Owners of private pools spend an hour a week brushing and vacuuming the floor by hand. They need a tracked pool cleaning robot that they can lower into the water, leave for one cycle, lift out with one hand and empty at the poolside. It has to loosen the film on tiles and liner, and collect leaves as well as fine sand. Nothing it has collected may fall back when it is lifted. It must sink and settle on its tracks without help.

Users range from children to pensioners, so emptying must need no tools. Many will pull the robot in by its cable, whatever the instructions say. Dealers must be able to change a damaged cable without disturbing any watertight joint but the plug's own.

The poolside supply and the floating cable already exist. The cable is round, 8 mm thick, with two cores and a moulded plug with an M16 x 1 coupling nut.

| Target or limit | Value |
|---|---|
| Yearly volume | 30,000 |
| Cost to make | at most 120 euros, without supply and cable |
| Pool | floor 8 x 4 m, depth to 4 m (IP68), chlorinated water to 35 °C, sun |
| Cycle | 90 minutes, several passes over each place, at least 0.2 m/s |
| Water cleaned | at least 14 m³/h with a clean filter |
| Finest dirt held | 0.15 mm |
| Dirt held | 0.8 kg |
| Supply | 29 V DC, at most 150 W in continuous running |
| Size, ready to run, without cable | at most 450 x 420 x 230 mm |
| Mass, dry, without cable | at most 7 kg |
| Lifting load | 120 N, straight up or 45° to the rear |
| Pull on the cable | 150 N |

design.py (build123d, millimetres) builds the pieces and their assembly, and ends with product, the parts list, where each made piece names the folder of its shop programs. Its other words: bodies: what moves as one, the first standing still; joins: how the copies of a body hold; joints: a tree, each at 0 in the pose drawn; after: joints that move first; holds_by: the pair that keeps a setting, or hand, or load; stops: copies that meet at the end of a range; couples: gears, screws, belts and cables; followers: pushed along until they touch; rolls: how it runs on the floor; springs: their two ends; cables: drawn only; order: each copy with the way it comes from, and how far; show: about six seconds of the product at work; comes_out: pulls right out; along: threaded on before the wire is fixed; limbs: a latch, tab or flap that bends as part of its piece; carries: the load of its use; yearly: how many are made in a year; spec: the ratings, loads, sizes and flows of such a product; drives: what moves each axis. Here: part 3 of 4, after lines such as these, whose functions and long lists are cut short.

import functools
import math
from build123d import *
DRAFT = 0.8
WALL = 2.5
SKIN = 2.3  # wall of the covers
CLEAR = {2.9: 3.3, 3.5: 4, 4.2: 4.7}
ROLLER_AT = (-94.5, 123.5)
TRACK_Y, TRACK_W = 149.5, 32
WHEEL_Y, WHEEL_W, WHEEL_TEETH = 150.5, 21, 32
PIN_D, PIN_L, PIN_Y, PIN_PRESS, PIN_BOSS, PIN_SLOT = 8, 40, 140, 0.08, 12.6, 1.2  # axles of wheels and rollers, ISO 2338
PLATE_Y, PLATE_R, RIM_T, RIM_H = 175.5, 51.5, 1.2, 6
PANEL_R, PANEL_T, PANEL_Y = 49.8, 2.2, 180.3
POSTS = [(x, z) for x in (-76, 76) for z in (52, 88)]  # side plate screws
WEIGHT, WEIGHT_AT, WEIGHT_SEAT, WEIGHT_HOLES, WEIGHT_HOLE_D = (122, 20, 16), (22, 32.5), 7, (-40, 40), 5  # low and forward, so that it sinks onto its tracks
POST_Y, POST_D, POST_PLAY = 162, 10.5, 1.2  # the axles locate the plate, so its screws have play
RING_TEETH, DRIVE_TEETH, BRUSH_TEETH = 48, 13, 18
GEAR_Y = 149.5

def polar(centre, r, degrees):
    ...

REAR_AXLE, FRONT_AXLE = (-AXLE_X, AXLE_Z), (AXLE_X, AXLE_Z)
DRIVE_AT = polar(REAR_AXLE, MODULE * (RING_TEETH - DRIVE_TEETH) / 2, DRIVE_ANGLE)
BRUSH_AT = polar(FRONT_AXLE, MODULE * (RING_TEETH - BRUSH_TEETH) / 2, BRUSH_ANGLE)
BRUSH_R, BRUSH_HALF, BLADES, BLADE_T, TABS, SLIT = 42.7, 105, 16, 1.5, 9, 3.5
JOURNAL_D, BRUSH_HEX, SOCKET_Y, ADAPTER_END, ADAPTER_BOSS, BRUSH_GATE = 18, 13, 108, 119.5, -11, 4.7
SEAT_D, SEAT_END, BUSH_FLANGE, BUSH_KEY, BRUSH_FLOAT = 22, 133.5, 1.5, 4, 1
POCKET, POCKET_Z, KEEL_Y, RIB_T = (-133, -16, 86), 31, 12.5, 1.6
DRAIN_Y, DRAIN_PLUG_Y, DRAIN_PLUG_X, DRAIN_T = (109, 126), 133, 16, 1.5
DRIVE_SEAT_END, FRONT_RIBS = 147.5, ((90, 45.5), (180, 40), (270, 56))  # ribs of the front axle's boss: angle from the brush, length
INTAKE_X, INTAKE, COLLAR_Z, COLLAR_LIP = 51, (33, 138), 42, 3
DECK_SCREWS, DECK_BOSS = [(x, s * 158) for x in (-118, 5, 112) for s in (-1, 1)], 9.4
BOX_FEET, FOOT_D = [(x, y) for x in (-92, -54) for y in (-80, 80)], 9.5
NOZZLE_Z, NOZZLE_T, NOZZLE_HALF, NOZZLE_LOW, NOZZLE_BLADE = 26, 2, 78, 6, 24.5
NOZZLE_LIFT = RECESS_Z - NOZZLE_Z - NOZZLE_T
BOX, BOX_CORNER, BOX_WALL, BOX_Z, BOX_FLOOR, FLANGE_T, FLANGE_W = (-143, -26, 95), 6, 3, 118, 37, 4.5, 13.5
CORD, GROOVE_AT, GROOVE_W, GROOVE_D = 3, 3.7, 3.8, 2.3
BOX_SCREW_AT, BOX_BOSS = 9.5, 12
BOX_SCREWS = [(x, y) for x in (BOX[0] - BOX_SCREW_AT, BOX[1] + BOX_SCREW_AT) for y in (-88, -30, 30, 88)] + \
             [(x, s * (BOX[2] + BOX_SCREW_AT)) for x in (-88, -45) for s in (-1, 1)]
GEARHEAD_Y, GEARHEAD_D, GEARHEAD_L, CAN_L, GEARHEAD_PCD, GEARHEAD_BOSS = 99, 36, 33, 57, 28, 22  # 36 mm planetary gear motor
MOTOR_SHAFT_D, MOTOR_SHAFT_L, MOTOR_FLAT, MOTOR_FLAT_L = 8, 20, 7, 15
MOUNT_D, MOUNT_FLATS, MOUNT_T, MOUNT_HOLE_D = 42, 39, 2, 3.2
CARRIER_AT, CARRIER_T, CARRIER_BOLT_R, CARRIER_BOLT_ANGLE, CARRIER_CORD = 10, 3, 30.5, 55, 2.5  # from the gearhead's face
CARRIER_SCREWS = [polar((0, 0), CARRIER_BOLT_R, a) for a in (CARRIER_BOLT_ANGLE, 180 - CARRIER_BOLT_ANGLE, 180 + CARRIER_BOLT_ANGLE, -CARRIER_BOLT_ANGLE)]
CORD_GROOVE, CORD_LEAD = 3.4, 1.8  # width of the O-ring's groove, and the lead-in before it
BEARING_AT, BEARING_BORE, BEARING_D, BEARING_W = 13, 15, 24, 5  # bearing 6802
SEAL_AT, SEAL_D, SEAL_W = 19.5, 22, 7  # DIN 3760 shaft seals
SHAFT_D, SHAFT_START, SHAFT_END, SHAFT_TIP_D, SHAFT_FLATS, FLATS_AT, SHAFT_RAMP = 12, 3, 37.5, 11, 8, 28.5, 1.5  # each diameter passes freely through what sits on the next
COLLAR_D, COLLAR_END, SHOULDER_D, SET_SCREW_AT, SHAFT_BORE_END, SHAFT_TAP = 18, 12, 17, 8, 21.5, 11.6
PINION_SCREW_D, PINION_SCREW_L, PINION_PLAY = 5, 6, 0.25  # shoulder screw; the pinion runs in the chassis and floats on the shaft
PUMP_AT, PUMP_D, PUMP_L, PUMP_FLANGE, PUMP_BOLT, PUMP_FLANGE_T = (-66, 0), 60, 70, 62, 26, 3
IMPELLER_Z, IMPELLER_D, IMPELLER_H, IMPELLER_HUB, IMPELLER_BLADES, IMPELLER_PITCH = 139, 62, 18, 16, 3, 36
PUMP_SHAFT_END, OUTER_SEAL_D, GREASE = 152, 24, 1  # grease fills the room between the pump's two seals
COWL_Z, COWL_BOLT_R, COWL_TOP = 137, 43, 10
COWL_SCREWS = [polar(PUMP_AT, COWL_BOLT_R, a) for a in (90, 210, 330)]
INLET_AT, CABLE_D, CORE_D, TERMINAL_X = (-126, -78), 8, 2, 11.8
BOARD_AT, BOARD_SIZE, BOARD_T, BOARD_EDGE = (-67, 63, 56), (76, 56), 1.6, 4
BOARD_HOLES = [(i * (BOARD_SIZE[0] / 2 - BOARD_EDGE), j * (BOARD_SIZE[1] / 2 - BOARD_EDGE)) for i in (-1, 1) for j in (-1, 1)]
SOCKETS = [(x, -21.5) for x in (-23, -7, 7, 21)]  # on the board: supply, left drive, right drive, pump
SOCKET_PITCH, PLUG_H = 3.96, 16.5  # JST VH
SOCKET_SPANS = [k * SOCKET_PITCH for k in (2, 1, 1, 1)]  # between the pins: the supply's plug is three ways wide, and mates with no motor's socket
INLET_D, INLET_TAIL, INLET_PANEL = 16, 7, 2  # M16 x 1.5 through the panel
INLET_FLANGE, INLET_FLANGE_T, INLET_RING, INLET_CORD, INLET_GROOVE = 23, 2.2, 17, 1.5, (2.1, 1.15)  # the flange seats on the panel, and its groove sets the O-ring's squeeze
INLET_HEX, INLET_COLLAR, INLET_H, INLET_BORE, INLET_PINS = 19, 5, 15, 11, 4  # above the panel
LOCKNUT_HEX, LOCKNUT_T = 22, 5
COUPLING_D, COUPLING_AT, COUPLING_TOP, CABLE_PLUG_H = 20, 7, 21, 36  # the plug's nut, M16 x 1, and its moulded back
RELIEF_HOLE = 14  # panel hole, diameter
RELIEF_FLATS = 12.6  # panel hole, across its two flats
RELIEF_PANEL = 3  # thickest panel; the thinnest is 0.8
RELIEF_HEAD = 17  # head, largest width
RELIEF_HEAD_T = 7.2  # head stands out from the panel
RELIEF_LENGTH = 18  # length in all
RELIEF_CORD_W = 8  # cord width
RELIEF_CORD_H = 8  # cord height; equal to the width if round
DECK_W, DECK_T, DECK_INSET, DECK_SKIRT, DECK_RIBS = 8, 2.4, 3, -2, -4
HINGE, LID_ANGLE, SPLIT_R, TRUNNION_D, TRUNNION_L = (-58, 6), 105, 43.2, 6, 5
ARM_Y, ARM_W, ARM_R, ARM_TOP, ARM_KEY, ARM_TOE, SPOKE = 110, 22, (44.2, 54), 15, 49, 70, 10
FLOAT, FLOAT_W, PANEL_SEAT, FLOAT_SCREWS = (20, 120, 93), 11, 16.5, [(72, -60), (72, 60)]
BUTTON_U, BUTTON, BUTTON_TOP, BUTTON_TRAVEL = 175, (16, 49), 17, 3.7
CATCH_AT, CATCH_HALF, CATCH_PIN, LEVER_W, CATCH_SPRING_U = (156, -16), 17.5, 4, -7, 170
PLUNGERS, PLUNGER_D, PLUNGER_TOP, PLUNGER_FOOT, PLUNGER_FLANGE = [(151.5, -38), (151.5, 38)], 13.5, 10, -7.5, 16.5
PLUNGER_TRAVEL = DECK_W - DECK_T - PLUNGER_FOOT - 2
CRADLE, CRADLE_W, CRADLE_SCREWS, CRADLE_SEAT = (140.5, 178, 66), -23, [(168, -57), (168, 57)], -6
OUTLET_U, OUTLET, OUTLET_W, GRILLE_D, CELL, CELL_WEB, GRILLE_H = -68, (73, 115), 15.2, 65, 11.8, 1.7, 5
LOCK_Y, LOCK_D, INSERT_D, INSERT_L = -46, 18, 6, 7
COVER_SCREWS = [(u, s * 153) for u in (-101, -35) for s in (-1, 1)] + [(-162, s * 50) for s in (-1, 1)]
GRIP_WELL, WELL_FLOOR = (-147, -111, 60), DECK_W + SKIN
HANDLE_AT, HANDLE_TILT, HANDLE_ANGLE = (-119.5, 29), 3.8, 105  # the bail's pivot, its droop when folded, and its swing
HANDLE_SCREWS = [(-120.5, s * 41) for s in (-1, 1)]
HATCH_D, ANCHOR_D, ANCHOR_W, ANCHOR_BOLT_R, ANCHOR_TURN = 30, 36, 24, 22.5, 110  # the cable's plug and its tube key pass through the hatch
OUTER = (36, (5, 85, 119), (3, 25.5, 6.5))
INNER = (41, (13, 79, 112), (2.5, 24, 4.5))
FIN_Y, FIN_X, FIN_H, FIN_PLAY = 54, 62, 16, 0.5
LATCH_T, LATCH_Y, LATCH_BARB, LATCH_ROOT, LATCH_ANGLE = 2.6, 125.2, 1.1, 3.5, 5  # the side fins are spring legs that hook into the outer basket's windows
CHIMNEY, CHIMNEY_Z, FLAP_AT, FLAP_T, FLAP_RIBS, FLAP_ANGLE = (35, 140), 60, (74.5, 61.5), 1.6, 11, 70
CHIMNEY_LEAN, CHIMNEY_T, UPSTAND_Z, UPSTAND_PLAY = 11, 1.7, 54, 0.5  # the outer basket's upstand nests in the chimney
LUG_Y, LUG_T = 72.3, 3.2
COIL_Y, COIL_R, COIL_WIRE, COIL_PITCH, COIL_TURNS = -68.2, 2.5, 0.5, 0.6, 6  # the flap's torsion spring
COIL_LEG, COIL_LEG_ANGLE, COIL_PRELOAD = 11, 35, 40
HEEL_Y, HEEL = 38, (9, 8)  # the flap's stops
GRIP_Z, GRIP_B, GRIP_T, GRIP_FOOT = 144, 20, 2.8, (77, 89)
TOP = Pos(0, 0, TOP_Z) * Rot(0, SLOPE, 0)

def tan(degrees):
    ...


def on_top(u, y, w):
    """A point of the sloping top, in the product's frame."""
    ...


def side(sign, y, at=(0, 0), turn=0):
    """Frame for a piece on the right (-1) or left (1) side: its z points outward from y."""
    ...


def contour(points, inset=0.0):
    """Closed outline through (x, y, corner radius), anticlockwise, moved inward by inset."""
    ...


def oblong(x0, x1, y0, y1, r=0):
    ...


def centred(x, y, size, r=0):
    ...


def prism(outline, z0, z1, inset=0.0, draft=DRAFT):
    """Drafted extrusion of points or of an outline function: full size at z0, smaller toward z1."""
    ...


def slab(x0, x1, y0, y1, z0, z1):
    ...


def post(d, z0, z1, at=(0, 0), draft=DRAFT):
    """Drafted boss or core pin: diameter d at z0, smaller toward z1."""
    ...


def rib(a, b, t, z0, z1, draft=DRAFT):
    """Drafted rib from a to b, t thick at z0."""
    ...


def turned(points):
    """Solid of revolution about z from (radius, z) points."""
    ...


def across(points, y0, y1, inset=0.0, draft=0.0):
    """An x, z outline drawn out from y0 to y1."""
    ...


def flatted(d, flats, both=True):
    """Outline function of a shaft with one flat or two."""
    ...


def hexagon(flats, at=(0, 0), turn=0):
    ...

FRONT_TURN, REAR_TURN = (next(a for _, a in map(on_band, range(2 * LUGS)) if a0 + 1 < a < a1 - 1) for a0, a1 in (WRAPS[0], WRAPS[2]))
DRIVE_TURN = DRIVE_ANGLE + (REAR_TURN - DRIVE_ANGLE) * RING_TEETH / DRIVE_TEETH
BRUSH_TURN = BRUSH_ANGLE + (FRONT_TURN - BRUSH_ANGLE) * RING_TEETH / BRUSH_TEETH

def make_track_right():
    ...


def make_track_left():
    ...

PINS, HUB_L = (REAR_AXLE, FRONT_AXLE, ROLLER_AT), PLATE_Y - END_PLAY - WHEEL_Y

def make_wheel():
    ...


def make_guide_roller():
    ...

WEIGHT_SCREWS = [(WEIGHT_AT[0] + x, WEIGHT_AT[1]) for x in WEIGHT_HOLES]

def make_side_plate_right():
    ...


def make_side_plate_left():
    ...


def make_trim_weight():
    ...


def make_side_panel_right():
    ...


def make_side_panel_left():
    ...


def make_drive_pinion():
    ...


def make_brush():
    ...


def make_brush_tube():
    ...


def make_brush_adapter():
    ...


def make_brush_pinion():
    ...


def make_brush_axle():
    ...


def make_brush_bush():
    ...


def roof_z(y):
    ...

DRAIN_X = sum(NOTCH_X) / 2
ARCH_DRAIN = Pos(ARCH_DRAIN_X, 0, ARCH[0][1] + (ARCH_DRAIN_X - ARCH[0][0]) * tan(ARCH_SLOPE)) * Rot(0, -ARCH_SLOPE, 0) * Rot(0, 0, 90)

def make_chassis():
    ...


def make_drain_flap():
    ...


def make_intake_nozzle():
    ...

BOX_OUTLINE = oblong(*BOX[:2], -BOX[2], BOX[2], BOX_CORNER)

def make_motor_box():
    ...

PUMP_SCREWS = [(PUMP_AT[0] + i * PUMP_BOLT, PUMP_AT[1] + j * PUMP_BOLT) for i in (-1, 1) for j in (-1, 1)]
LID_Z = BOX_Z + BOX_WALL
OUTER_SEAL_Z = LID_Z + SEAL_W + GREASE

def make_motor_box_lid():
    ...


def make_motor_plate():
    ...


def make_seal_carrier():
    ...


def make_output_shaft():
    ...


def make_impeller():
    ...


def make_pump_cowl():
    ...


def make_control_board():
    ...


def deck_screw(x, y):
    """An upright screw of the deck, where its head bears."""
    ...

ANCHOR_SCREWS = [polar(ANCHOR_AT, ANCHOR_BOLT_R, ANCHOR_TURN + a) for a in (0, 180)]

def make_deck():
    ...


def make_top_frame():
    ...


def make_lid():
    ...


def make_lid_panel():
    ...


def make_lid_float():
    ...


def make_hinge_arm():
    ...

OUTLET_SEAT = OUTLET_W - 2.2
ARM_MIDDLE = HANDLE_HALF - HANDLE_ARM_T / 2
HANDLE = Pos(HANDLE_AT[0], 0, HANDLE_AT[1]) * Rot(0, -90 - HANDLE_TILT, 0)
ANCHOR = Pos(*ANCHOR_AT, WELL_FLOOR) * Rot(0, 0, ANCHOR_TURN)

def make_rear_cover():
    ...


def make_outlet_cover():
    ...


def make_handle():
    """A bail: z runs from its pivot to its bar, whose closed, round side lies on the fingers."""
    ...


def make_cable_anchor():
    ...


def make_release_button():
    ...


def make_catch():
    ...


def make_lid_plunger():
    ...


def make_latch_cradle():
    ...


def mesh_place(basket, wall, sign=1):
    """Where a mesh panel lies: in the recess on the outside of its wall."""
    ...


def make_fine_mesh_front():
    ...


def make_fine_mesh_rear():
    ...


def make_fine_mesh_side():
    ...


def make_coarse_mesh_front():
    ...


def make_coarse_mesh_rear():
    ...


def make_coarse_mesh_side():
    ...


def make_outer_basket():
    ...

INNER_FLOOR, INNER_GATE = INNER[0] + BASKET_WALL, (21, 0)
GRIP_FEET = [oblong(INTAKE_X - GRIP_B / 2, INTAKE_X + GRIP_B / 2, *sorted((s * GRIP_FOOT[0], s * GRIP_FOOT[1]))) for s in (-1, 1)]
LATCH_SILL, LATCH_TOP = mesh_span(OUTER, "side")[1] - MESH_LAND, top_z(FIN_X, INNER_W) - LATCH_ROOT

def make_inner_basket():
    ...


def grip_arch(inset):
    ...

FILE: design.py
def make_basket_grip():
    width = prism(centred(INTAKE_X, 0, (GRIP_B, 200)), INNER_FLOOR, GRIP_Z + 1)
    with BuildPart() as grip:
        add(grip_arch(0) & width)
        add(grip_arch(GRIP_T), mode=Mode.SUBTRACT)
        add((grip_arch(1) & width & slab(0, 100, -100, 100, GRIP_Z - 9, GRIP_Z)) - prism(centred(INTAKE_X, 0, (GRIP_B - 7, 200)), GRIP_Z - 9, GRIP_Z))  # flanges of the bar
        add([prism(outline, INNER_FLOOR, INNER_FLOOR + WALL) for outline in GRIP_FEET])
    return grip.part


COIL_WRAP = 360 * COIL_TURNS + 270 + COIL_LEG_ANGLE
COIL_L = COIL_PITCH * COIL_WRAP / 360
COIL_START, COIL_END = polar(FLAP_AT, COIL_R, 270 - COIL_LEG_ANGLE), polar(FLAP_AT, COIL_R, 180)
COIL_TIPS = (polar(COIL_START, COIL_LEG, 180 - COIL_LEG_ANGLE),  # on the flap, and on the chimney's wall
             (COIL_END[0], CHIMNEY_Z - (COIL_END[0] - COIL_WIRE / 2 - INTAKE_X - CHIMNEY[0] / 2 - CHIMNEY_T) / tan(CHIMNEY_LEAN)))


def make_intake_flap():
    (hx, hz), half, top = FLAP_AT, LUG_Y - 0.5, CHIMNEY_Z + FLAP_T
    rear = INTAKE_X - CHIMNEY[0] / 2 - 2
    with BuildPart() as flap:
        add(slab(rear, hx, -half, half, CHIMNEY_Z, top))
        add([slab(hx, hx + HEEL[0], y - HEEL[1] / 2, y + HEEL[1] / 2, CHIMNEY_Z, top) for y in (-HEEL_Y, HEEL_Y)])
        with Locations(*[(0, (k - (FLAP_RIBS - 1) / 2) * 11.5) for k in range(FLAP_RIBS)]):
            add(rib((rear + 1, 0), (hx - 3, 0), 1.2, top - 0.5, top + 1))
        add([across(centred(hx, hz, (3.6, 3.6), 1.8), 10 - half, half - 10)] + [side(s, half, FLAP_AT) * post(6.4, 0, -11, draft=0) for s in (-1, 1)])
        x, z = polar(polar(COIL_TIPS[0], 1.5, -COIL_LEG_ANGLE), COIL_WIRE / 2, 270 - COIL_LEG_ANGLE)
        add(prism(centred(x - 1, COIL_Y, (2.1, 4)), top - 0.5, z))  # pad for the spring's leg, and the window for its coil
        add([prism(oblong(hx - 5.2, hx + 5, COIL_Y - 0.6, COIL_Y + COIL_L + 0.8), hz, hz + k, draft=-DRAFT) for k in (-4, 4)], mode=Mode.SUBTRACT)
        add([side(s, half, FLAP_AT) * post(3.35, 0, -9.5, draft=0.55) for s in (-1, 1)], mode=Mode.SUBTRACT)
    return flap.part


def make_flap_spring():
    with BuildPart() as spring:
        add(side(1, COIL_Y, FLAP_AT) * ring(2 * COIL_R - COIL_WIRE, 2 * COIL_R + COIL_WIRE, COIL_L + COIL_WIRE, -COIL_WIRE / 2))
        for (x, z), (tip_x, tip_z), y in zip((COIL_START, COIL_END), COIL_TIPS, (COIL_Y, COIL_Y + COIL_L)):
            with BuildSketch(Plane((x, y, z), z_dir=(tip_x - x, 0, tip_z - z))):
                Circle(COIL_WIRE / 2 - 0.01)
            extrude(amount=math.dist((x, z), (tip_x, tip_z)))
    return spring.part


# Springs and bought parts

PLUNGER_SPRING = dict(wire=0.6, outer=7.5, active_coils=14, free_length=50, fitted_length=PLUNGER_TOP - WALL - CRADLE_W)
CATCH_SPRING = dict(wire=0.8, outer=7.5, active_coils=7, free_length=20, fitted_length=LEVER_W - 2.8 - CRADLE_W)  # holds the button up against the pump's suction


def ring(bore, outside, height, z=0.0):
    with BuildPart() as part:
        with BuildSketch(Plane.XY.offset(z)):
            Circle(outside / 2)
            Circle(bore / 2, mode=Mode.SUBTRACT)
        extrude(amount=height)
    return part.part


def coil(sizes):
    return ring(sizes["outer"] - 2 * sizes["wire"], sizes["outer"], sizes["fitted_length"])


def make_plunger_spring():
    return coil(PLUNGER_SPRING)


def make_catch_spring():
    return coil(CATCH_SPRING)


@functools.cache
def pan_screw(d, length, tapping=True):
    """Pan head screw with a cross recess: thread-forming, or ISO 7045."""
    r, h = (0.95 * d, 0.83 * d) if tapping else ({3: 2.8, 4: 4}[d], {3: 2.4, 4: 3.1}[d])
    tip = [(0.1 * d, -length), (d / 2, 0.8 * d - length)] if tapping else [(0.39 * d, -length), (d / 2, 0.12 * d - length)]
    with BuildPart() as screw:
        add(turned([(0, -length), *tip, (d / 2, 0), (r, 0), (r, 0.55 * h), (0.62 * r, h), (0, h)]))
        with BuildSketch(Plane.XY.offset(h)):
            Rectangle(r, 0.2 * d)
            Rectangle(0.2 * d, r)
        extrude(amount=-0.55 * h, mode=Mode.SUBTRACT)
    return screw.part


def make_set_screw():
    with BuildPart() as screw:  # ISO 4026 M4 x 5
        add(turned([(0, -5), (1.5, -5), (2, -4.5), (2, 0), (0, 0)]))
        add(prism(hexagon(2), 0, -2, draft=0), mode=Mode.SUBTRACT)
    return screw.part


def make_lock_insert():
    return ring(5, INSERT_D, INSERT_L, -INSERT_L)


def make_lock_screw():
    with BuildPart() as screw:
        add(turned([(0, -10), (2, -10), (2.5, -9.5), (2.5, 0), (LOCK_D / 2, 0), (LOCK_D / 2, 2.2), (LOCK_D / 2 - 1.5, 3.4), (0, 3.4)]))
        with BuildSketch(Plane.XY.offset(3.4)):
            SlotOverall(14, 2.2)
        extrude(amount=-2, mode=Mode.SUBTRACT)
    return screw.part


def make_axle_pin():
    with BuildPart() as pin:  # ISO 2338
        Cylinder(PIN_D / 2, PIN_L, align=(Align.CENTER, Align.CENTER, Align.MIN))
        chamfer(pin.edges().filter_by(GeomType.CIRCLE), 0.8)
    return pin.part


def make_pinion_screw():
    r, top = PINION_SCREW_D / 2, PINION_SCREW_L + 4
    with BuildPart() as screw:  # shoulder screw, M4
        add(turned([(0, -8), (1.6, -8), (2, -7.6), (2, -2), (1.5, -2), (1.5, 0), (r, 0), (r, PINION_SCREW_L), (4.5, PINION_SCREW_L), (4.5, top - 0.4), (4.1, top), (0, top)]))
        add(prism(hexagon(2.5), top, top - 2, draft=0), mode=Mode.SUBTRACT)
    return screw.part


def make_grooved_pin():
    with BuildPart() as pin:  # ISO 8745 3 x 12; the ridges beside its grooves bite into the lug
        Cylinder(1.5, 12, align=(Align.CENTER, Align.CENTER, Align.MIN))
        chamfer(pin.edges().filter_by(GeomType.CIRCLE), 0.3)
        with BuildSketch(Plane.XY.offset(6)):
            with PolarLocations(1.5, 3):
                Rectangle(0.5, 0.5, rotation=45)
        extrude(amount=6, mode=Mode.SUBTRACT)
    return pin.part


def make_gearhead():
    with BuildPart() as box:
        add([post(GEARHEAD_D, 0, -GEARHEAD_L, draft=0), post(GEARHEAD_BOSS, 0, 2.5, draft=0)])
        add([ring(GEARHEAD_D - 0.8, GEARHEAD_D + 1, 0.5, z) for z in (-8, 2 - GEARHEAD_L)], mode=Mode.SUBTRACT)
        with PolarLocations(GEARHEAD_PCD / 2, 4, 45):
            Cylinder(1.5, 14, mode=Mode.SUBTRACT)
        Cylinder(MOTOR_SHAFT_D / 2 + 0.1, 14, mode=Mode.SUBTRACT)
    return box.part


def make_drive_motor():
    end = -GEARHEAD_L - CAN_L
    with BuildPart() as motor:
        add(post(GEARHEAD_D - 0.2, -GEARHEAD_L, end, draft=0))
        fillet(motor.edges().group_by(Axis.Z)[0], 1)
        add(post(11.5, end, end - 2, draft=0))
        with Locations((TERMINAL_X, 0, end - 2.5), (-TERMINAL_X, 0, end - 2.5)):
            Box(0.5, 3.2, 7)  # terminals
    return motor.part


def motor_shaft(low, high, flat):
    with BuildPart() as shaft:
        add(post(MOTOR_SHAFT_D, low, high, draft=0))
        chamfer(shaft.edges().group_by(Axis.Z)[-1], 0.4)
        add(slab(MOTOR_FLAT - MOTOR_SHAFT_D / 2, MOTOR_SHAFT_D, -MOTOR_SHAFT_D, MOTOR_SHAFT_D, high - flat, high), mode=Mode.SUBTRACT)
    return shaft.part


def make_gear_motor_shaft():
    return motor_shaft(-7, MOTOR_SHAFT_L, MOTOR_FLAT_L)


def make_pump_motor():
    with BuildPart() as motor:
        add(post(PUMP_D, 0, -PUMP_L, draft=0))
        fillet(motor.edges().group_by(Axis.Z)[0], 3)
        with BuildSketch():
            RectangleRounded(PUMP_FLANGE, PUMP_FLANGE, 5)
            with GridLocations(2 * PUMP_BOLT, 2 * PUMP_BOLT, 2, 2):
                Circle(CLEAR[3.5] / 2, mode=Mode.SUBTRACT)
        extrude(amount=-PUMP_FLANGE_T)
        add([post(16, 0, 2, draft=0), post(22, -PUMP_L, -PUMP_L - 4, draft=0), slab(PUMP_D / 2 - 2, PUMP_D / 2 + 3, -5, 5, 8 - PUMP_L, 16 - PUMP_L)])  # pilot, rear bearing, brush terminals
        add(post(MOTOR_SHAFT_D + 0.1, 2, 4 - PUMP_L, draft=0), mode=Mode.SUBTRACT)
    return motor.part


def make_pump_motor_shaft():
    top = PUMP_SHAFT_END - BOX_Z
    with BuildPart() as shaft:
        add(motor_shaft(4 - PUMP_L, top, PUMP_SHAFT_END - IMPELLER_Z + 1))
        add(post(4, top, top - 12, draft=0), mode=Mode.SUBTRACT)
    return shaft.part

def shaft_seal(d, outside=SEAL_D):
    """DIN 3760 AS, drawn free: its back lies on z = 0, and the sprung lip opens toward +z."""
    r, h, w = d / 2, (outside + 0.2 - d) / 2, SEAL_W
    case = [(0.93, 0), (1, 0.1), (1, 0.9), (0.93, 1), (0.76, 1), (0.72, 0.95), (0.72, 0.28)]
    lip = [(0.3, 0.28), (0.25, 0.42), (0.3, 0.56), (0.4, 0.66), (0.3, 0.76), (0.36, 0.88), (0.3, 0.95), (0.2, 0.95), (-0.05, 0.76), (-0.05, 0.66), (0.14, 0.34), (-0.03, 0.12), (-0.03, 0.04), (0.22, 0)]
    with BuildPart() as seal:
        add(turned([(r + a * h, b * w) for a, b in case] + [(r + a * w, b * w) for a, b in lip]))
    return seal.part


def make_box_seal():
    path = contour(BOX_OUTLINE, -GROOVE_AT)
    with BuildPart() as seal:
        with BuildSketch(Plane(path @ 0, z_dir=path % 0)):
            Circle(CORD / 2)
        sweep(path=path)
    return seal.part


def o_ring(bore, cord):
    with BuildPart() as seal:
        Torus((bore + cord) / 2, cord / 2)
    return seal.part


def nut(flats, z, h):
    with BuildPart() as part:
        with Locations((0, 0, z)):
            Cylinder(0.578 * flats, h, align=(Align.CENTER, Align.CENTER, Align.MIN))
        chamfer(part.faces().sort_by(Axis.Z)[-1].edges(), 0.05 * flats)
        with BuildSketch(Plane.XY.offset(z)):
            RegularPolygon(flats / 2, 6, major_radius=False)
        extrude(amount=h, mode=Mode.INTERSECT)
    return part.part


INLET_FLOOR = INLET_H - 9


def make_cable_inlet():
    r = INLET_D / 2
    with BuildPart() as inlet:  # its pins and leads are potted, so that water in a nicked cable stays outside
        add([post(INLET_FLANGE, 0, INLET_FLANGE_T, draft=0), nut(INLET_HEX, INLET_FLANGE_T, INLET_COLLAR - INLET_FLANGE_T),
             turned([(0, -INLET_TAIL), (r - 0.7, -INLET_TAIL), (r, 0.7 - INLET_TAIL), (r, INLET_H - 0.5), (r - 0.5, INLET_H), (0, INLET_H)])])
        add(ring(INLET_RING + INLET_CORD - INLET_GROOVE[0], INLET_RING + INLET_CORD + INLET_GROOVE[0], INLET_GROOVE[1]), mode=Mode.SUBTRACT)
        add(prism(flatted(INLET_BORE, INLET_BORE - 1, False), INLET_H, INLET_FLOOR, draft=0), mode=Mode.SUBTRACT)  # keyed
        add([post(1.6, INLET_FLOOR, INLET_H - 2, (0, s * INLET_PINS / 2), 0) for s in (-1, 1)])
    return inlet.part


def make_inlet_locknut():
    with BuildPart() as locknut:
        add(nut(LOCKNUT_HEX, INLET_PANEL, LOCKNUT_T), rotation=(180, 0, 0))
        Cylinder(INLET_D / 2, 4 * INLET_TAIL, mode=Mode.SUBTRACT)
    return locknut.part


def make_cable_plug():
    r = COUPLING_D / 2
    with BuildPart() as plug:  # moulded onto the floating cable; its coupling nut is drawn in one with it
        add(turned([(INLET_D / 2, COUPLING_AT), (r, COUPLING_AT), (r, COUPLING_TOP), (7.5, COUPLING_TOP), (7, CABLE_PLUG_H - 6), (5, CABLE_PLUG_H), (0, CABLE_PLUG_H), (0, INLET_H), (INLET_D / 2, INLET_H)]))
        add(prism(flatted(INLET_BORE, INLET_BORE - 1, False), INLET_H, INLET_FLOOR, 0.05, 0))
        add([post(1.6, INLET_FLOOR, INLET_H - 1, (0, s * INLET_PINS / 2), 0) for s in (-1, 1)], mode=Mode.SUBTRACT)
        with Locations((0, 0, COUPLING_TOP)):
            with PolarLocations(r, 6):
                Cylinder(1.2, COUPLING_TOP - COUPLING_AT, align=(Align.CENTER, Align.CENTER, Align.MAX), mode=Mode.SUBTRACT)  # flutes for the tube key
    return plug.part


def make_relief_bushing():
    tail, corner = RELIEF_LENGTH - RELIEF_HEAD_T, min(RELIEF_CORD_W, RELIEF_CORD_H) / 2 - 0.01
    with BuildPart() as bushing:
        Cylinder(RELIEF_HOLE / 2 - 0.1, RELIEF_PANEL + 0.1, align=(Align.CENTER, Align.CENTER, Align.MAX))
        with Locations((0, 0, -tail)):
            Cone(RELIEF_HOLE / 2 - 0.9, RELIEF_HOLE / 2 + 0.5, tail - RELIEF_PANEL - 0.1, align=(Align.CENTER, Align.CENTER, Align.MIN))  # snaps behind the panel
        Box(2 * RELIEF_HOLE, RELIEF_FLATS - 0.2, 2 * RELIEF_LENGTH, mode=Mode.INTERSECT)
        with BuildSketch():
            Circle(RELIEF_HEAD / 2)
            Rectangle(RELIEF_HEAD, RELIEF_FLATS + 2.4, mode=Mode.INTERSECT)
        extrude(amount=RELIEF_HEAD_T)
        fillet(bushing.faces().sort_by(Axis.Z)[-1].edges(), 0.8)
        with BuildSketch(Plane.XY.offset(-tail)):
            RectangleRounded(RELIEF_CORD_W, RELIEF_CORD_H, corner)
        extrude(amount=RELIEF_LENGTH, mode=Mode.SUBTRACT)
        for y, z in ((0.5, -tail), (-0.5, -0.35 * tail), (0.5, 0.4 * RELIEF_HEAD_T)):
            with BuildSketch(Plane.XY.offset(z)):
                with Locations((0, y)):
                    RectangleRounded(RELIEF_CORD_W, RELIEF_CORD_H, corner)
            extrude(amount=0.4 * tail, mode=Mode.SUBTRACT)  # what stays between are the ridges that bend and grip the cord
        with Locations((0, 0, -tail)):
            Box(2 * RELIEF_HOLE, 0.3, tail, align=(Align.CENTER, Align.CENTER, Align.MIN), mode=Mode.SUBTRACT)  # split between the halves
        with Locations((0, 0, 0)):
            Box(RELIEF_HEAD, 0.3, RELIEF_HEAD_T, align=(Align.MAX, Align.CENTER, Align.MIN), mode=Mode.SUBTRACT)  # the other side of the head is the hinge
    return bushing.part


def make_socket(span=SOCKET_PITCH):
    half, lock = (span + 3.9) / 2, (span + 1.5) / 2
    with BuildPart() as socket:
        add([slab(-half, half, -2, 4.8, 0, 3.2), slab(-lock, lock, -3.7, -2, 0, 9.4), slab(-lock, lock, -2.1, -1.9, 0, 3.2)])
        add([post(1.2, -3.4, 10.9, (s * span / 2, 0), 0) for s in (-1, 1)])
    return socket.part


def make_plug(span=SOCKET_PITCH):
    half = (span + 3.9) / 2
    with BuildPart() as plug:
        add(slab(-half, half, -1.9, 4.8, 3.2, PLUG_H))
        add([post(1.18, 3.2, 11.2, (s * span / 2, 0), 0) for s in (-1, 1)], mode=Mode.SUBTRACT)
    return plug.part


SIDES = {"right": -1, "left": 1}
FLIP = Rot(180, 0, 0)
AXLES = [(s, at, turn) for s in SIDES.values() for at, turn in ((REAR_AXLE, REAR_TURN), (FRONT_AXLE, FRONT_TURN))]
GEARHEADS = [side(s, GEARHEAD_Y, DRIVE_AT) for s in SIDES.values()]
SHAFTS = [side(s, GEARHEAD_Y, DRIVE_AT, DRIVE_TURN) for s in SIDES.values()]
GEARHEAD_HOLES = [polar((0, 0), GEARHEAD_PCD / 2, 45 + 90 * k) for k in range(4)]
BOARD_TOP = Pos(*BOARD_AT) * Pos(0, 0, BOARD_T)
INLET = Pos(*INLET_AT, LID_Z)
RELIEF = TOP * ANCHOR * Pos(0, 0, ANCHOR_W - WELL_FLOOR)
DRAINS = [Pos(DRAIN_X, s * DRAIN_PLUG_Y, roof_z(DRAIN_PLUG_Y)) * Rot(0, 0, 90 - 90 * s) * Rot(DRAFT, 0, 0) for s in SIDES.values()] + [ARCH_DRAIN]
WEIGHT_Y = PLATE_Y - WEIGHT_SEAT

if __name__ == "__main__":
    wheel, axle, roller, pinion, grooved_pin = make_wheel(), make_axle_pin(), make_guide_roller(), make_drive_pinion(), make_grooved_pin()
    adapter, brush_bush, drain, arm, plunger = make_brush_adapter(), make_brush_bush(), make_drain_flap(), make_hinge_arm(), make_lid_plunger()
    gearhead, motor, motor_spindle, shaft, plate, carrier = make_gearhead(), make_drive_motor(), make_gear_motor_shaft(), make_output_shaft(), make_motor_plate(), make_seal_carrier()
    fine_side, coarse_side, socket, plug, weight = make_fine_mesh_side(), make_coarse_mesh_side(), make_socket(), make_plug(), make_trim_weight()
    assembly = Compound(children=[
        Location() * make_chassis(),  # Chassis-1
        Location() * make_intake_nozzle(),  # Intake nozzle-1
        *[place * drain for place in DRAINS],  # Drain flap
        side(-1, TRACK_Y) * make_track_right(),  # Track right-1
        side(1, TRACK_Y) * make_track_left(),  # Track left-1
        side(-1, PLATE_Y) * make_side_plate_right(),  # Side plate right-1
        side(1, PLATE_Y) * make_side_plate_left(),  # Side plate left-1
        side(-1, PANEL_Y) * make_side_panel_right(),  # Side panel right-1
        side(1, PANEL_Y) * make_side_panel_left(),  # Side panel left-1
        *[side(s, POST_Y + WALL, at) * pan_screw(4.2, 13) for s in SIDES.values() for at in POSTS],  # Side plate screw
        *[side(s, WEIGHT_Y, WEIGHT_AT) * weight for s in SIDES.values()],  # Trim weight
        *[side(s, WEIGHT_Y - WEIGHT[2], at) * FLIP * pan_screw(4.2, 25) for s in SIDES.values() for at in WEIGHT_SCREWS],  # Weight screw
        *[side(s, WHEEL_Y, at, turn) * wheel for s, at, turn in AXLES],  # Wheel
        *[side(s, PIN_Y, at) * axle for s in SIDES.values() for at in PINS],  # Axle pin
        *[side(s, WHEEL_Y, ROLLER_AT) * roller for s in SIDES.values()],  # Guide roller
        *[side(s, DRIVE_SEAT_END, DRIVE_AT) * brush_bush for s in SIDES.values()],  # Pinion bush
        *[side(s, GEAR_Y, DRIVE_AT, DRIVE_TURN) * pinion for s in SIDES.values()],  # Drive pinion
        *[place * Pos(0, 0, SHAFT_END) * make_pinion_screw() for place in SHAFTS],  # Pinion screw, thread lock
        side(-1, 0, BRUSH_AT) * make_brush(),  # Brush-1
        side(-1, 0, BRUSH_AT) * make_brush_tube(),  # Brush tube-1
        *[side(s, BRUSH_HALF, BRUSH_AT, BRUSH_TURN) * adapter for s in SIDES.values()],  # Brush adapter
        *[side(s, SEAT_END, BRUSH_AT) * brush_bush for s in SIDES.values()],  # Brush bush
        side(-1, SOCKET_Y, BRUSH_AT, BRUSH_TURN) * make_brush_pinion(),  # Brush pinion-1
        side(1, SOCKET_Y, BRUSH_AT, BRUSH_TURN) * make_brush_axle(),  # Brush axle-1
        *[side(s, SOCKET_Y + WALL, BRUSH_AT) * pan_screw(4.2, 13) for s in SIDES.values()],  # Brush screw
        Location() * make_motor_box(),  # Motor box-1
        Location() * make_motor_box_lid(),  # Motor box lid-1
        Pos(0, 0, BOX_Z - GROOVE_D / 2) * make_box_seal(),  # Box O-ring-1
        *[Pos(*at, LID_Z) * pan_screw(3.5, 13) for at in BOX_SCREWS],  # Box screw
        *[Pos(*at, POCKET_Z) * FLIP * pan_screw(4.2, 13) for at in BOX_FEET],  # Foot screw
        *[place * gearhead for place in GEARHEADS],  # Planetary gearhead
        *[place * motor for place in GEARHEADS],  # Drive motor
        *[place * motor_spindle for place in SHAFTS],  # Gear motor shaft
        *[place * plate for place in GEARHEADS],  # Motor plate
        *[place * Pos(*at, MOUNT_T) * pan_screw(3, 8, False) for place in GEARHEADS for at in GEARHEAD_HOLES],  # Gearhead screw, thread lock
        *[place * shaft for place in SHAFTS],  # Output shaft
        *[place * Pos(MOTOR_FLAT - MOTOR_SHAFT_D / 2 + 5, 0, SET_SCREW_AT) * Rot(0, 90, 0) * make_set_screw() for place in SHAFTS],  # Set screw, thread lock
        *[place * carrier for place in GEARHEADS],  # Seal carrier
        *[place * Pos(0, 0, CARRIER_AT - CORD_LEAD - CORD_GROOVE / 2) * o_ring(MOUNT_D - 0.2 * CARRIER_CORD, CARRIER_CORD) for place in GEARHEADS],  # Carrier O-ring
        *[place * Pos(*at, CARRIER_AT + CARRIER_T) * pan_screw(3.5, 13) for place in GEARHEADS for at in CARRIER_SCREWS],  # Carrier screw
        *[place * Pos(0, 0, BEARING_AT) * ring(BEARING_BORE, 17.9, BEARING_W) for place in SHAFTS],  # Bearing inner ring
        *[place * Pos(0, 0, BEARING_AT) * ring(18.1, BEARING_D, BEARING_W) for place in GEARHEADS],  # Bearing outer ring
        *[place * Pos(0, 0, SEAL_AT) * shaft_seal(SHAFT_D) for place in GEARHEADS],  # Drive shaft seal
        Pos(*PUMP_AT, BOX_Z) * make_pump_motor(),  # Pump motor-1
        Pos(*PUMP_AT, BOX_Z) * make_pump_motor_shaft(),  # Pump motor shaft-1
        *[Pos(*at, BOX_Z - PUMP_FLANGE_T) * FLIP * pan_screw(3.5, 13) for at in PUMP_SCREWS],  # Pump screw
        Pos(*PUMP_AT, LID_Z) * shaft_seal(MOTOR_SHAFT_D),  # Pump shaft seal-1
        Pos(*PUMP_AT, OUTER_SEAL_Z) * shaft_seal(MOTOR_SHAFT_D, OUTER_SEAL_D),  # Pump outer seal-1
        Pos(*PUMP_AT, IMPELLER_Z) * make_impeller(),  # Impeller-1
        Pos(*PUMP_AT, IMPELLER_Z + IMPELLER_H - 2) * pan_screw(4, 10, False),  # Impeller screw, thread lock-1
        Location() * make_pump_cowl(),  # Pump cowl-1
        *[Pos(*at, COWL_Z + WALL) * pan_screw(3.5, 13) for at in COWL_SCREWS],  # Cowl screw
        Pos(*BOARD_AT) * make_control_board(),  # Control board-1
        *[BOARD_TOP * Pos(*at) * pan_screw(2.9, 9.5) for at in BOARD_HOLES],  # Board screw
        BOARD_TOP * Pos(*SOCKETS[0]) * make_socket(SOCKET_SPANS[0]),  # Supply socket-1
        BOARD_TOP * Pos(*SOCKETS[0]) * make_plug(SOCKET_SPANS[0]),  # Supply plug-1
        *[BOARD_TOP * Pos(*at) * socket for at in SOCKETS[1:]],  # Board socket
        *[BOARD_TOP * Pos(*at) * plug for at in SOCKETS[1:]],  # Lead plug
        INLET * make_cable_inlet(),  # Cable inlet-1
        INLET * Pos(0, 0, INLET_GROOVE[1] / 2) * o_ring(INLET_RING, INLET_CORD),  # Inlet seal-1
        INLET * make_inlet_locknut(),  # Inlet locknut-1
        INLET * make_cable_plug(),  # Cable plug-1
        TOP * ANCHOR * make_cable_anchor(),  # Cable anchor-1
        *[TOP * Pos(*at, WELL_FLOOR + WALL) * pan_screw(3.5, 13) for at in ANCHOR_SCREWS],  # Anchor screw
        RELIEF * Rot(0, 0, 90) * make_relief_bushing(),  # Strain relief bushing-1
        TOP * make_deck(),  # Deck-1
        *[deck_screw(*at) * pan_screw(4.2, 13) for at in DECK_SCREWS],  # Deck screw
        TOP * make_top_frame(),  # Top frame-1
        TOP * make_rear_cover(),  # Rear cover-1
        *[TOP * Pos(*at, DECK_W + SKIN) * pan_screw(3.5, 13) for at in COVER_SCREWS],  # Cover screw
        *[TOP * Pos(*at, WELL_FLOOR) * pan_screw(3.5, 13) for at in HANDLE_SCREWS],  # Handle screw
        TOP * HANDLE * make_handle(),  # Handle-1
        *[TOP * side(s, ARM_MIDDLE - 6, HANDLE_AT) * grooved_pin for s in SIDES.values()],  # Handle pin
        TOP * make_outlet_cover(),  # Outlet cover-1
        TOP * Pos(OUTLET_U, LOCK_Y, OUTLET_W) * make_lock_screw(),  # Outlet screw-1
        TOP * Pos(OUTLET_U, LOCK_Y, OUTLET_SEAT) * make_lock_insert(),  # Outlet insert-1
        TOP * make_lid(),  # Lid-1
        TOP * make_lid_panel(),  # Lid panel-1
        TOP * Pos((FLOAT[0] + FLOAT[1]) / 2, 0, FLOAT_W + 2) * make_lid_float(),  # Lid float-1
        *[TOP * Pos(*at, PANEL_SEAT - 2) * FLIP * pan_screw(2.9, 9.5) for at in FLOAT_SCREWS],  # Panel screw
        *[TOP * Pos(HINGE[0], y, HINGE[1]) * Rot(90, 0, 0) * arm for y in (-ARM_Y, ARM_Y + ARM_W)],  # Hinge arm
        TOP * make_release_button(),  # Release button-1
        TOP * make_catch(),  # Catch-1
        TOP * Pos(CATCH_SPRING_U, 0, CRADLE_W) * make_catch_spring(),  # Catch spring-1
        *[TOP * Pos(*at) * plunger for at in PLUNGERS],  # Lid plunger
        *[TOP * Pos(*at, CRADLE_W) * make_plunger_spring() for at in PLUNGERS],  # Plunger spring
        TOP * make_latch_cradle(),  # Latch cradle-1
        *[TOP * Pos(*at, CRADLE_SEAT - 2) * FLIP * pan_screw(3.5, 13) for at in CRADLE_SCREWS],  # Cradle screw
        Location() * make_outer_basket(),  # Outer basket-1
        mesh_place(OUTER, "front") * make_fine_mesh_front(),  # Fine mesh front-1
        mesh_place(OUTER, "rear") * make_fine_mesh_rear(),  # Fine mesh rear-1
        *[mesh_place(OUTER, "side", s) * fine_side for s in SIDES.values()],  # Fine mesh side
        Location() * make_inner_basket(),  # Inner basket-1
        mesh_place(INNER, "front") * make_coarse_mesh_front(),  # Coarse mesh front-1
        mesh_place(INNER, "rear") * make_coarse_mesh_rear(),  # Coarse mesh rear-1
        *[mesh_place(INNER, "side", s) * coarse_side for s in SIDES.values()],  # Coarse mesh side
        Location() * make_basket_grip(),  # Basket grip-1
        Location() * make_intake_flap(),  # Intake flap-1
        *[side(s, LUG_Y + LUG_T - 12, FLAP_AT) * grooved_pin for s in SIDES.values()],  # Flap pin
        Location() * make_flap_spring(),  # Flap spring-1
    ])


def copies(name, first, last=None):
    """Names of a piece's copies: 1 to first, or first to last."""
    return [f"{name}-{k}" for k in (range(1, first + 1) if last is None else range(first, last + 1))]


def made(name, material, finish, **more):
    return {name: {"folder": name.lower().replace(" ", "_"), "material": material, "finish": finish, **more}}


def thread(male, d, pitch, start, end):
    return {"male": male, "d": d, "pitch": pitch, "from": list(start), "to": list(end)}


def put(names, way=None, travel=None, **more):
    return {"put": [names] if isinstance(names, str) else names, **({"from": list(way), "travel": travel} if way else {}), **more}


def axis(at, y):
    return {"at": [at[0], y, at[1]], "axis": [0, 1, 0]}


WHITE, BLUE, GREY, BLACK = "#f2f2f2 plastic", "#1ea5e6 plastic", "#a9abab plastic", "#1c1c1e plastic"
GEAR_MOTOR = "planetary gear motor 36 mm, 24 V, 200 rpm, 0.9 N m"
PUMP_MOTOR = "brushed DC motor 60 mm, 24 V 65 W, 2800 rpm, 0.16 N m, ball bearings, 8 mm stainless shaft, hard-chromed under the seals"
INLET_NAME = "panel inlet with potted leads, 2 pins, keyed, 10 A, M16 x 1.5, nylon, IP68"
GROOVED_PIN = {"bought": "half-length taper grooved pin ISO 8745 3 x 12, stainless A4", "grams": 0.7}
A4 = {"material": "stainless steel 316", "finish": "stainless steel"}
NBR = {"material": "rubber NBR", "finish": "black rubber"}
STANDARD = {"TAPPING 4.2x13": ["Side plate screw", "Brush screw", "Foot screw", "Deck screw"], "TAPPING 4.2x25": ["Weight screw"], "TAPPING 2.9x9.5": ["Board screw", "Panel screw"],
            "TAPPING 3.5x13": ["Box screw", "Carrier screw", "Pump screw", "Cowl screw", "Anchor screw", "Cover screw", "Handle screw", "Cradle screw"], "ISO2338 8x40": ["Axle pin"],
            "ISO7045 M4x10": ["Impeller screw, thread lock"], "ISO7045 M3x8": ["Gearhead screw, thread lock"], "ISO4026 M4x5": ["Set screw, thread lock"], "INSERT M5x7": ["Outlet insert"]}
UP, DOWN = (0, 0, 1), (0, 0, -1)
NORMAL = tuple(TOP.z_axis.direction)
UNDER, FORWARD = tuple(-v for v in NORMAL), tuple(TOP.x_axis.direction)
NUMBERED = [(n, k + 1, s) for k, (n, s) in enumerate(SIDES.items())]
MESHES = {grade: [f"{grade} mesh front-1", f"{grade} mesh rear-1", f"{grade} mesh side-1", f"{grade} mesh side-2"] for grade in ("Fine", "Coarse")}
MESH_WAYS = [(1, 0, 0), (-1, 0, 0), (0, -1, 0), (0, 1, 0)]
CATCH_ANGLE = math.degrees(math.asin(BUTTON_TRAVEL / (BUTTON_U - CATCH_AT[0])))


def drive_steps(k, s):
    """One gear motor with its shaft, bearing and seals, into the motor box."""
    out, inward = (0, s, 0), (0, -s, 0)
    return [{"group": f"gear motor {k}", "steps": [
                put([f"Planetary gearhead-{k}", f"Drive motor-{k}", f"Gear motor shaft-{k}"]), put(f"Motor plate-{k}", out, 30), put(copies("Gearhead screw, thread lock", 4 * k - 3, 4 * k), out, 30),
                put(f"Output shaft-{k}", out, 30), put(f"Set screw, thread lock-{k}", (math.cos(math.radians(DRIVE_TURN)), 0, math.sin(math.radians(DRIVE_TURN))), 25)]},
            put(f"@gear motor {k}", out, 115),
            {"group": f"carrier {k}", "steps": [put(f"Seal carrier-{k}"), put([f"Bearing outer ring-{k}", f"Bearing inner ring-{k}"], inward, 25), put(f"Carrier O-ring-{k}", inward, 15)]},
            put(f"@carrier {k}", out, 50),  # a sleeve bears on the inner ring and is drawn on by the thread in the shaft's end, which keeps the force off balls and gearhead
            put(copies("Carrier screw", 4 * k - 3, 4 * k), out, 40), put(f"Drive shaft seal-{k}", out, 25)]


def track_steps(n, k, s):
    """One track side: pinion, wheels and roller onto the chassis, the track round them, and the plate that props the axles."""
    out, inward, pair = (0, s, 0), (0, -s, 0), lambda name: copies(name, 2 * k - 1, 2 * k)
    return [put(f"Pinion bush-{k}", out, 40), put(f"Drive pinion-{k}", out, 55), put(f"Pinion screw, thread lock-{k}", out, 50), put(pair("Wheel"), out, 40), put(f"Guide roller-{k}", out, 40),
            put(f"Track {n}-1", in_place="wound"),  # stretched over the wheels
            {"group": f"{n} plate", "steps": [put(f"Side plate {n}-1"), put(f"Trim weight-{k}", inward, 25), put(pair("Weight screw"), inward, 30)]},
            put(f"@{n} plate", out, 45), put(copies("Side plate screw", 4 * k - 3, 4 * k), out, 40), put(f"Side panel {n}-1", out, 25)]


def lead(d, finish, *points):
    """A cable in the frame through points, each given with its direction."""
    return {"d": d, "finish": finish, "through": [["frame", list(at), list(way)] for at, way in points]}


def pair(socket, terminals, way, *between):
    """A red and a black core from two terminals, side by side through the points between, down into a socket's plug."""
    plug = BOARD_TOP * Pos(*SOCKETS[socket]) * Pos(0, 0, PLUG_H)
    return [lead(CORE_D, finish, (start, way), *(((x + s * CORE_D * 0.6, y - s * CORE_D * 0.4, z + s * CORE_D * 0.4), along) for (x, y, z), along in between), ((plug * Pos(s * SOCKET_SPANS[socket] / 2, 0)).position, DOWN))
            for start, s, finish in zip(terminals, (1, -1), ("red rubber", "black rubber"))]


def drive_terminals(sign):
    return [(DRIVE_AT[0] + s * TERMINAL_X, sign * (GEARHEAD_Y - GEARHEAD_L - CAN_L - 4), DRIVE_AT[1] + 1.6) for s in (1, -1)]


product = {
    "name": "Tracked pool cleaning robot",
    "yearly": 30000,
    "pieces": {
        **made("Chassis", "ASA", WHITE), **made("Drain flap", "rubber EPDM", "black rubber"), **made("Trim weight", "stainless steel 316", "stainless steel"),
        **made("Intake nozzle", "TPU", GREY),  # 55 Shore D, and the tracks 85 Shore A
        **made("Track right", "TPU", "#b4b6b5 rubber"), **made("Track left", "TPU", "#b4b6b5 rubber"),
        **made("Side plate right", "ASA", BLACK), **made("Side plate left", "ASA", BLACK), **made("Side panel right", "ASA", BLUE), **made("Side panel left", "ASA", BLUE),
        **made("Wheel", "acetal (POM)", BLACK), **made("Guide roller", "acetal (POM)", BLACK), **made("Pinion bush", "HDPE", WHITE, folder="brush_bush"),
        **made("Drive pinion", "acetal (POM)", WHITE), **made("Brush pinion", "acetal (POM)", WHITE), **made("Brush axle", "acetal (POM)", WHITE), **made("Brush bush", "HDPE", WHITE),
        **made("Brush", "TPE", "#98999a rubber"),
        **made("Brush tube", "PVC", GREY), **made("Brush adapter", "ABS", "#77797b plastic"),
        **made("Motor box", "PP-GF30", BLACK), **made("Motor box lid", "PP-GF30", BLACK), **made("Seal carrier", "PP-GF30", BLACK), **made("Cable anchor", "PP-GF30", BLACK),
        **made("Motor plate", "galvanised steel DX51D", "zinc steel"),
        **made("Output shaft", "stainless steel 316", "stainless steel", threads=[thread(False, 4, 0.7, (0, 0, SHAFT_END), (0, 0, SHAFT_END - 9.5)),
                                                                                  thread(False, 4, 0.7, (COLLAR_D / 2, 0, SET_SCREW_AT), (MOTOR_SHAFT_D / 2, 0, SET_SCREW_AT))]),
        **made("Impeller", "PP-GF30", "#808284 plastic"), **made("Pump cowl", "PP", BLACK), **made("Control board", "FR4", "green"),
        **made("Deck", "ASA", WHITE), **made("Top frame", "ASA", BLUE), **made("Rear cover", "ASA", WHITE), **made("Handle", "ASA", WHITE), **made("Outlet cover", "ASA", WHITE),
        **made("Lid", "ASA", WHITE), **made("Lid panel", "ASA", WHITE), **made("Lid float", "foam", "white foam"), **made("Hinge arm", "ASA", WHITE),
        **made("Release button", "acetal (POM)", WHITE), **made("Catch", "acetal (POM)", BLACK), **made("Lid plunger", "acetal (POM)", WHITE), **made("Latch cradle", "ABS", BLACK),
        **made("Catch spring", "stainless steel 304", "stainless steel"), **made("Plunger spring", "stainless steel 304", "stainless steel"),
        **made("Flap spring", "stainless spring steel 301", "stainless steel"),
        **made("Outer basket", "PP", WHITE), **made("Inner basket", "PP", WHITE), **made("Basket grip", "PP", WHITE),
        **made("Intake flap", "acetal (POM)", WHITE),  # heavier than water, so that it falls shut
        **{name: piece for grade in MESHES for wall in ("front", "rear", "side") for name, piece in made(f"{grade} mesh {wall}", "fabric", "#dcdedd fabric").items()},  # woven PP, which fuses with the frame: 100 and 500 micron
        **{name: {"bought": size, **A4} for size, names in STANDARD.items() for name in names},
        "Flap pin": {**GROOVED_PIN, **A4}, "Handle pin": {**GROOVED_PIN, **A4},
        "Pinion screw, thread lock": {"bought": "shoulder screw 5 x 6, M4, stainless A4", **A4, "grams": 3.4, "threads": [thread(True, 4, 0.7, (0, 0, -2), (0, 0, -8))]},
        "Strain relief bushing": {"bought": "strain relief bushing, hole 14 x 12.6, round cord 8", "material": "PA6", "finish": BLACK, "grams": 2.1},
        "Outlet screw": {"bought": "coin-slot screw M5 x 10, head 18, nylon", "material": "PA6", "finish": WHITE, "grams": 1.2, "threads": [thread(True, 5, 0.8, (0, 0, 0), (0, 0, -10))]},
        "Planetary gearhead": {"bought": GEAR_MOTOR, "material": "steel and zinc", "finish": "steel", "grams": 152, "threads": [thread(False, 3, 0.5, (*at, 0), (*at, -7)) for at in GEARHEAD_HOLES]},
        "Drive motor": {"bought": GEAR_MOTOR, "material": "zinc steel", "finish": "grey zinc steel", "grams": 215},
        "Gear motor shaft": {"bought": GEAR_MOTOR, "material": "steel C45", "finish": "steel", "grams": 11},
        "Pump motor": {"bought": PUMP_MOTOR, "material": "zinc steel", "finish": "blackened steel", "grams": 700},
        "Pump motor shaft": {"bought": PUMP_MOTOR, **A4, "grams": 37, "threads": [thread(False, 4, 0.7, (0, 0, PUMP_SHAFT_END - BOX_Z), (0, 0, PUMP_SHAFT_END - BOX_Z - BOX_BOSS))]},
        "Bearing inner ring": {"bought": "BEARING 6802"}, "Bearing outer ring": {"bought": "BEARING 6802"},
        "Drive shaft seal": {"bought": "twin-lip shaft seal TC 12 x 22 x 7, NBR, stainless spring", **NBR, "grams": 4.3},
        "Pump shaft seal": {"bought": "twin-lip shaft seal TC 8 x 22 x 7, NBR, stainless spring", **NBR, "grams": 5.1},
        "Pump outer seal": {"bought": "twin-lip shaft seal TC 8 x 24 x 7, NBR, stainless spring", **NBR, "grams": 6},
        "Box O-ring": {"bought": "O-ring 196 x 3, nbr, laid in its groove", **NBR, "grams": 5.5},
        "Carrier O-ring": {"bought": "ORING 41.5x2.5", **NBR},
        "Cable inlet": {"bought": INLET_NAME, "material": "PA6 and brass", "finish": BLACK, "grams": 7,
                        "threads": [thread(True, INLET_D, 1.5, (0, 0, 0), (0, 0, -INLET_TAIL)), thread(True, INLET_D, 1, (0, 0, INLET_COLLAR), (0, 0, INLET_H))]},
        "Inlet seal": {"bought": "ORING 17x1.5", **NBR},
        "Inlet locknut": {"bought": INLET_NAME, "material": "PA6", "finish": BLACK, "grams": 1.3, "threads": [thread(False, INLET_D, 1.5, (0, 0, -INLET_PANEL), (0, 0, -INLET_PANEL - LOCKNUT_T))]},
        "Cable plug": {"bought": "moulded plug of the floating cable, 2 contacts, keyed, 10 A, coupling nut M16 x 1, IP68", "material": "PA6 and brass", "finish": BLACK, "grams": 9,
                       "threads": [thread(False, INLET_D, 1, (0, 0, COUPLING_AT), (0, 0, INLET_H))]},
        "Supply socket": {"bought": "JST VH header B2P3-VH, three ways without the middle pin, 10 A, tin-plated brass pins", "material": "PA6 and brass", "finish": WHITE, "grams": 0.7},
        "Supply plug": {"bought": "JST VH plug VHR-3N, keyed, 10 A", "material": "PA6", "finish": WHITE, "grams": 0.9},
        "Board socket": {"bought": "JST VH header B2P-VH, 10 A, tin-plated brass pins", "material": "PA6 and brass", "finish": WHITE, "grams": 0.6},
        "Lead plug": {"bought": "JST VH plug VHR-2N, keyed, 10 A", "material": "PA6", "finish": WHITE, "grams": 0.7},
    },
    "bodies": {
        "frame": ["Chassis-1"],
        **{f"{n} drive": [f"{name}-{k}" for name in ("Gear motor shaft", "Output shaft", "Set screw, thread lock", "Bearing inner ring", "Drive pinion", "Pinion screw, thread lock")] for n, k, s in NUMBERED},
        **{f"{n} {end} wheel": [f"Wheel-{2 * k - back}"] for n, k, s in NUMBERED for end, back in (("rear", 1), ("front", 0))},
        **{f"{n} roller": [f"Guide roller-{k}"] for n, k, s in NUMBERED},
        "brush": ["Brush-1", "Brush tube-1", "Brush pinion-1", "Brush axle-1", *copies("Brush adapter", 2), *copies("Brush screw", 2)],
        "impeller": ["Pump motor shaft-1", "Impeller-1", "Impeller screw, thread lock-1"],
        "lid": ["Lid-1", "Lid panel-1", "Lid float-1", *copies("Panel screw", 2), *copies("Hinge arm", 2)],
        "button": ["Release button-1"], "catch": ["Catch-1"], **{f"{n} plunger": [f"Lid plunger-{k}"] for n, k, s in NUMBERED},
        "outer basket": ["Outer basket-1", *MESHES["Fine"]], "inner basket": ["Inner basket-1", "Basket grip-1", *MESHES["Coarse"], *copies("Flap pin", 2), "Flap spring-1"],
        "flap": ["Intake flap-1"], "nozzle": ["Intake nozzle-1"], "handle": ["Handle-1"],
    },
    "joins": [
        *[join for n, k, s in NUMBERED for join in (
            [f"Side panel {n}-1", f"Side plate {n}-1", "snap"], [f"Brush bush-{k}", "Chassis-1", "press"], [f"Pinion bush-{k}", "Chassis-1", "press"], [f"Brush adapter-{k}", "Brush tube-1", "glue"],
            [f"Bearing inner ring-{k}", f"Output shaft-{k}", "press"], [f"Bearing outer ring-{k}", f"Seal carrier-{k}", "press"], [f"Drive shaft seal-{k}", f"Seal carrier-{k}", "press"],
            [f"Hinge arm-{k}", "Lid-1", "weld"], [f"Flap pin-{k}", "Inner basket-1", "press"], [f"Handle pin-{k}", "Rear cover-1", "press"])],
        ["Pump shaft seal-1", "Motor box lid-1", "press"], ["Pump outer seal-1", "Motor box lid-1", "press"],
        *[[name, "Chassis-1", "press"] for name in copies("Axle pin", 2 * len(PINS))], ["Brush-1", "Brush tube-1", "press"], ["Top frame-1", "Deck-1", "snap"],
        *[[name, "Chassis-1", "snap"] for name in copies("Drain flap", 3)], ["Strain relief bushing-1", "Cable anchor-1", "snap"],
        ["Outlet insert-1", "Rear cover-1", "press"],  # knurled and melted into a smaller hole
        ["Basket grip-1", "Inner basket-1", "weld"],
        *[[name, basket, "weld"] for grade, basket in (("Fine", "Outer basket-1"), ("Coarse", "Inner basket-1")) for name in MESHES[grade]],  # the frame is melted into the weave
        ["Supply socket-1", "Control board-1", "solder"], ["Supply plug-1", "Supply socket-1", "press"],
        *[join for k in range(1, 4) for join in ([f"Board socket-{k}", "Control board-1", "solder"], [f"Lead plug-{k}", f"Board socket-{k}", "press"])],  # the plugs also latch
    ],

    "joints": [
        *[{"name": f"{n} {part}", "type": "hinge", "on": "frame", "moves": f"{n} {part}", **axis(at, s * (WHEEL_Y + WHEEL_W / 2))} for n, k, s in NUMBERED
          for part, at in (("drive", DRIVE_AT), ("rear wheel", REAR_AXLE), ("front wheel", FRONT_AXLE), ("roller", ROLLER_AT))],
        {"name": "brush", "type": "hinge", "on": "frame", "moves": "brush", **axis(BRUSH_AT, 0)},
        {"name": "impeller", "type": "hinge", "on": "frame", "moves": "impeller", "at": [*PUMP_AT, IMPELLER_Z], "axis": [0, 0, 1]},
        {"name": "button", "type": "slide", "on": "frame", "moves": "button", "at": on_top(BUTTON_U, 0, BUTTON_TOP), "axis": UNDER, "range": [0, BUTTON_TRAVEL], "holds_by": "hand"},
        {"name": "catch", "type": "hinge", "on": "frame", "moves": "catch", "at": on_top(CATCH_AT[0], 0, CATCH_AT[1]), "axis": [0, 1, 0], "range": [0, CATCH_ANGLE + 1]},
        # Wide open, the lid needs no hand: it leans on its stop, 13 degrees past centre
        {"name": "lid", "type": "hinge", "on": "frame", "moves": "lid", "at": on_top(HINGE[0], 0, HINGE[1]), "axis": [0, -1, 0], "range": [0, LID_ANGLE], "after": {"button": BUTTON_TRAVEL}, "holds_by": "hand"},
        *[{"name": f"{n} plunger", "type": "slide", "on": "frame", "moves": f"{n} plunger", "at": on_top(*PLUNGERS[k - 1], PLUNGER_TOP), "axis": NORMAL, "range": [0, PLUNGER_TRAVEL]} for n, k, s in NUMBERED],
        *[{"name": name, "type": "slide", "on": on, "moves": name, "at": [INTAKE_X, 0, GRIP_Z], "axis": way, "range": [0, 130], "comes_out": True, "holds_by": "hand",
           "after": {"button": BUTTON_TRAVEL, "lid": LID_ANGLE, **latches}}
          for name, on, way, latches in (("outer basket", "frame", NORMAL, {}), ("inner basket", "outer basket", UP, {f"{n} latch": LATCH_ANGLE for n in SIDES}))],
        {"name": "handle", "type": "hinge", "on": "frame", "moves": "handle", "at": on_top(HANDLE_AT[0], 0, HANDLE_AT[1]), "axis": [0, 1, 0], "range": [0, HANDLE_ANGLE], "holds_by": "hand"},
        {"name": "flap", "type": "hinge", "on": "inner basket", "moves": "flap", **axis(FLAP_AT, 0), "range": [0, FLAP_ANGLE], "holds_by": "load"},
        {"name": "nozzle", "type": "slide", "on": "frame", "moves": "nozzle", "at": [INTAKE_X, 0, NOZZLE_Z], "axis": UP, "range": [0, NOZZLE_LIFT], "holds_by": ["Intake nozzle-1", "Chassis-1"]},
    ],
    "limbs": [{"name": f"{n} latch", "of": "Inner basket-1", "box": [[FIN_X - 2, s * (LATCH_Y + 2) - 3.5, LATCH_SILL - 9], [FIN_X + 2, s * (LATCH_Y + 2) + 3.5, LATCH_TOP - 1]],
               "at": [FIN_X, s * (LATCH_Y + 2), LATCH_TOP - 1], "axis": [-s, 0, 0], "range": [0, LATCH_ANGLE]} for n, k, s in NUMBERED],
    "stops": [{"joint": "handle", "at": HANDLE_ANGLE, "between": ["Handle-1", "Rear cover-1"]},
              {"joint": "lid", "at": LID_ANGLE, "between": ["Hinge arm-1", "Rear cover-1"]}, {"joint": "button", "at": BUTTON_TRAVEL, "between": ["Release button-1", "Deck-1"]},
              {"joint": "nozzle", "at": NOZZLE_LIFT, "between": ["Intake nozzle-1", "Chassis-1"]}, {"joint": "flap", "at": FLAP_ANGLE, "between": ["Intake flap-1", "Inner basket-1"]}],
    "couples": [
        *[couple for n, k, s in NUMBERED for couple in (
            {"follows": f"{n} drive", "drive": f"{n} rear wheel", "ratio": RING_TEETH / DRIVE_TEETH, "between": [f"Drive pinion-{k}", f"Wheel-{2 * k - 1}"]},
            {"follows": f"{n} front wheel", "drive": f"{n} rear wheel", "between": [f"Wheel-{2 * k}", f"Wheel-{2 * k - 1}"], "belt": f"Track {n}-1"},
            {"follows": f"{n} roller", "drive": f"{n} rear wheel", "between": [f"Guide roller-{k}", f"Wheel-{2 * k - 1}"], "belt": f"Track {n}-1"})],
        {"follows": "brush", "drive": "right front wheel", "ratio": RING_TEETH / BRUSH_TEETH, "between": ["Brush pinion-1", "Wheel-2"]},
    ],
    "followers": [{"joint": "catch", "between": ["Catch-1", "Release button-1"], "toward": -1},
                  *[{"joint": f"{n} plunger", "between": [f"Lid plunger-{k}", "Lid-1"], "toward": 1} for n, k, s in NUMBERED]],
    "springs": [{"copy": "Flap spring-1", "from": ["inner basket", [COIL_TIPS[1][0], COIL_Y + COIL_L, COIL_TIPS[1][1]]], "to": ["flap", [COIL_TIPS[0][0], COIL_Y, COIL_TIPS[0][1]]]},
                {"copy": "Catch spring-1", "from": ["frame", on_top(CATCH_SPRING_U, 0, CRADLE_W)], "to": ["catch", on_top(CATCH_SPRING_U, 0, CRADLE_W + CATCH_SPRING["fitted_length"])]},
                *[{"copy": f"Plunger spring-{k}", "from": ["frame", on_top(*PLUNGERS[k - 1], CRADLE_W)], "to": [f"{n} plunger", on_top(*PLUNGERS[k - 1], PLUNGER_TOP - WALL)]} for n, k, s in NUMBERED]],
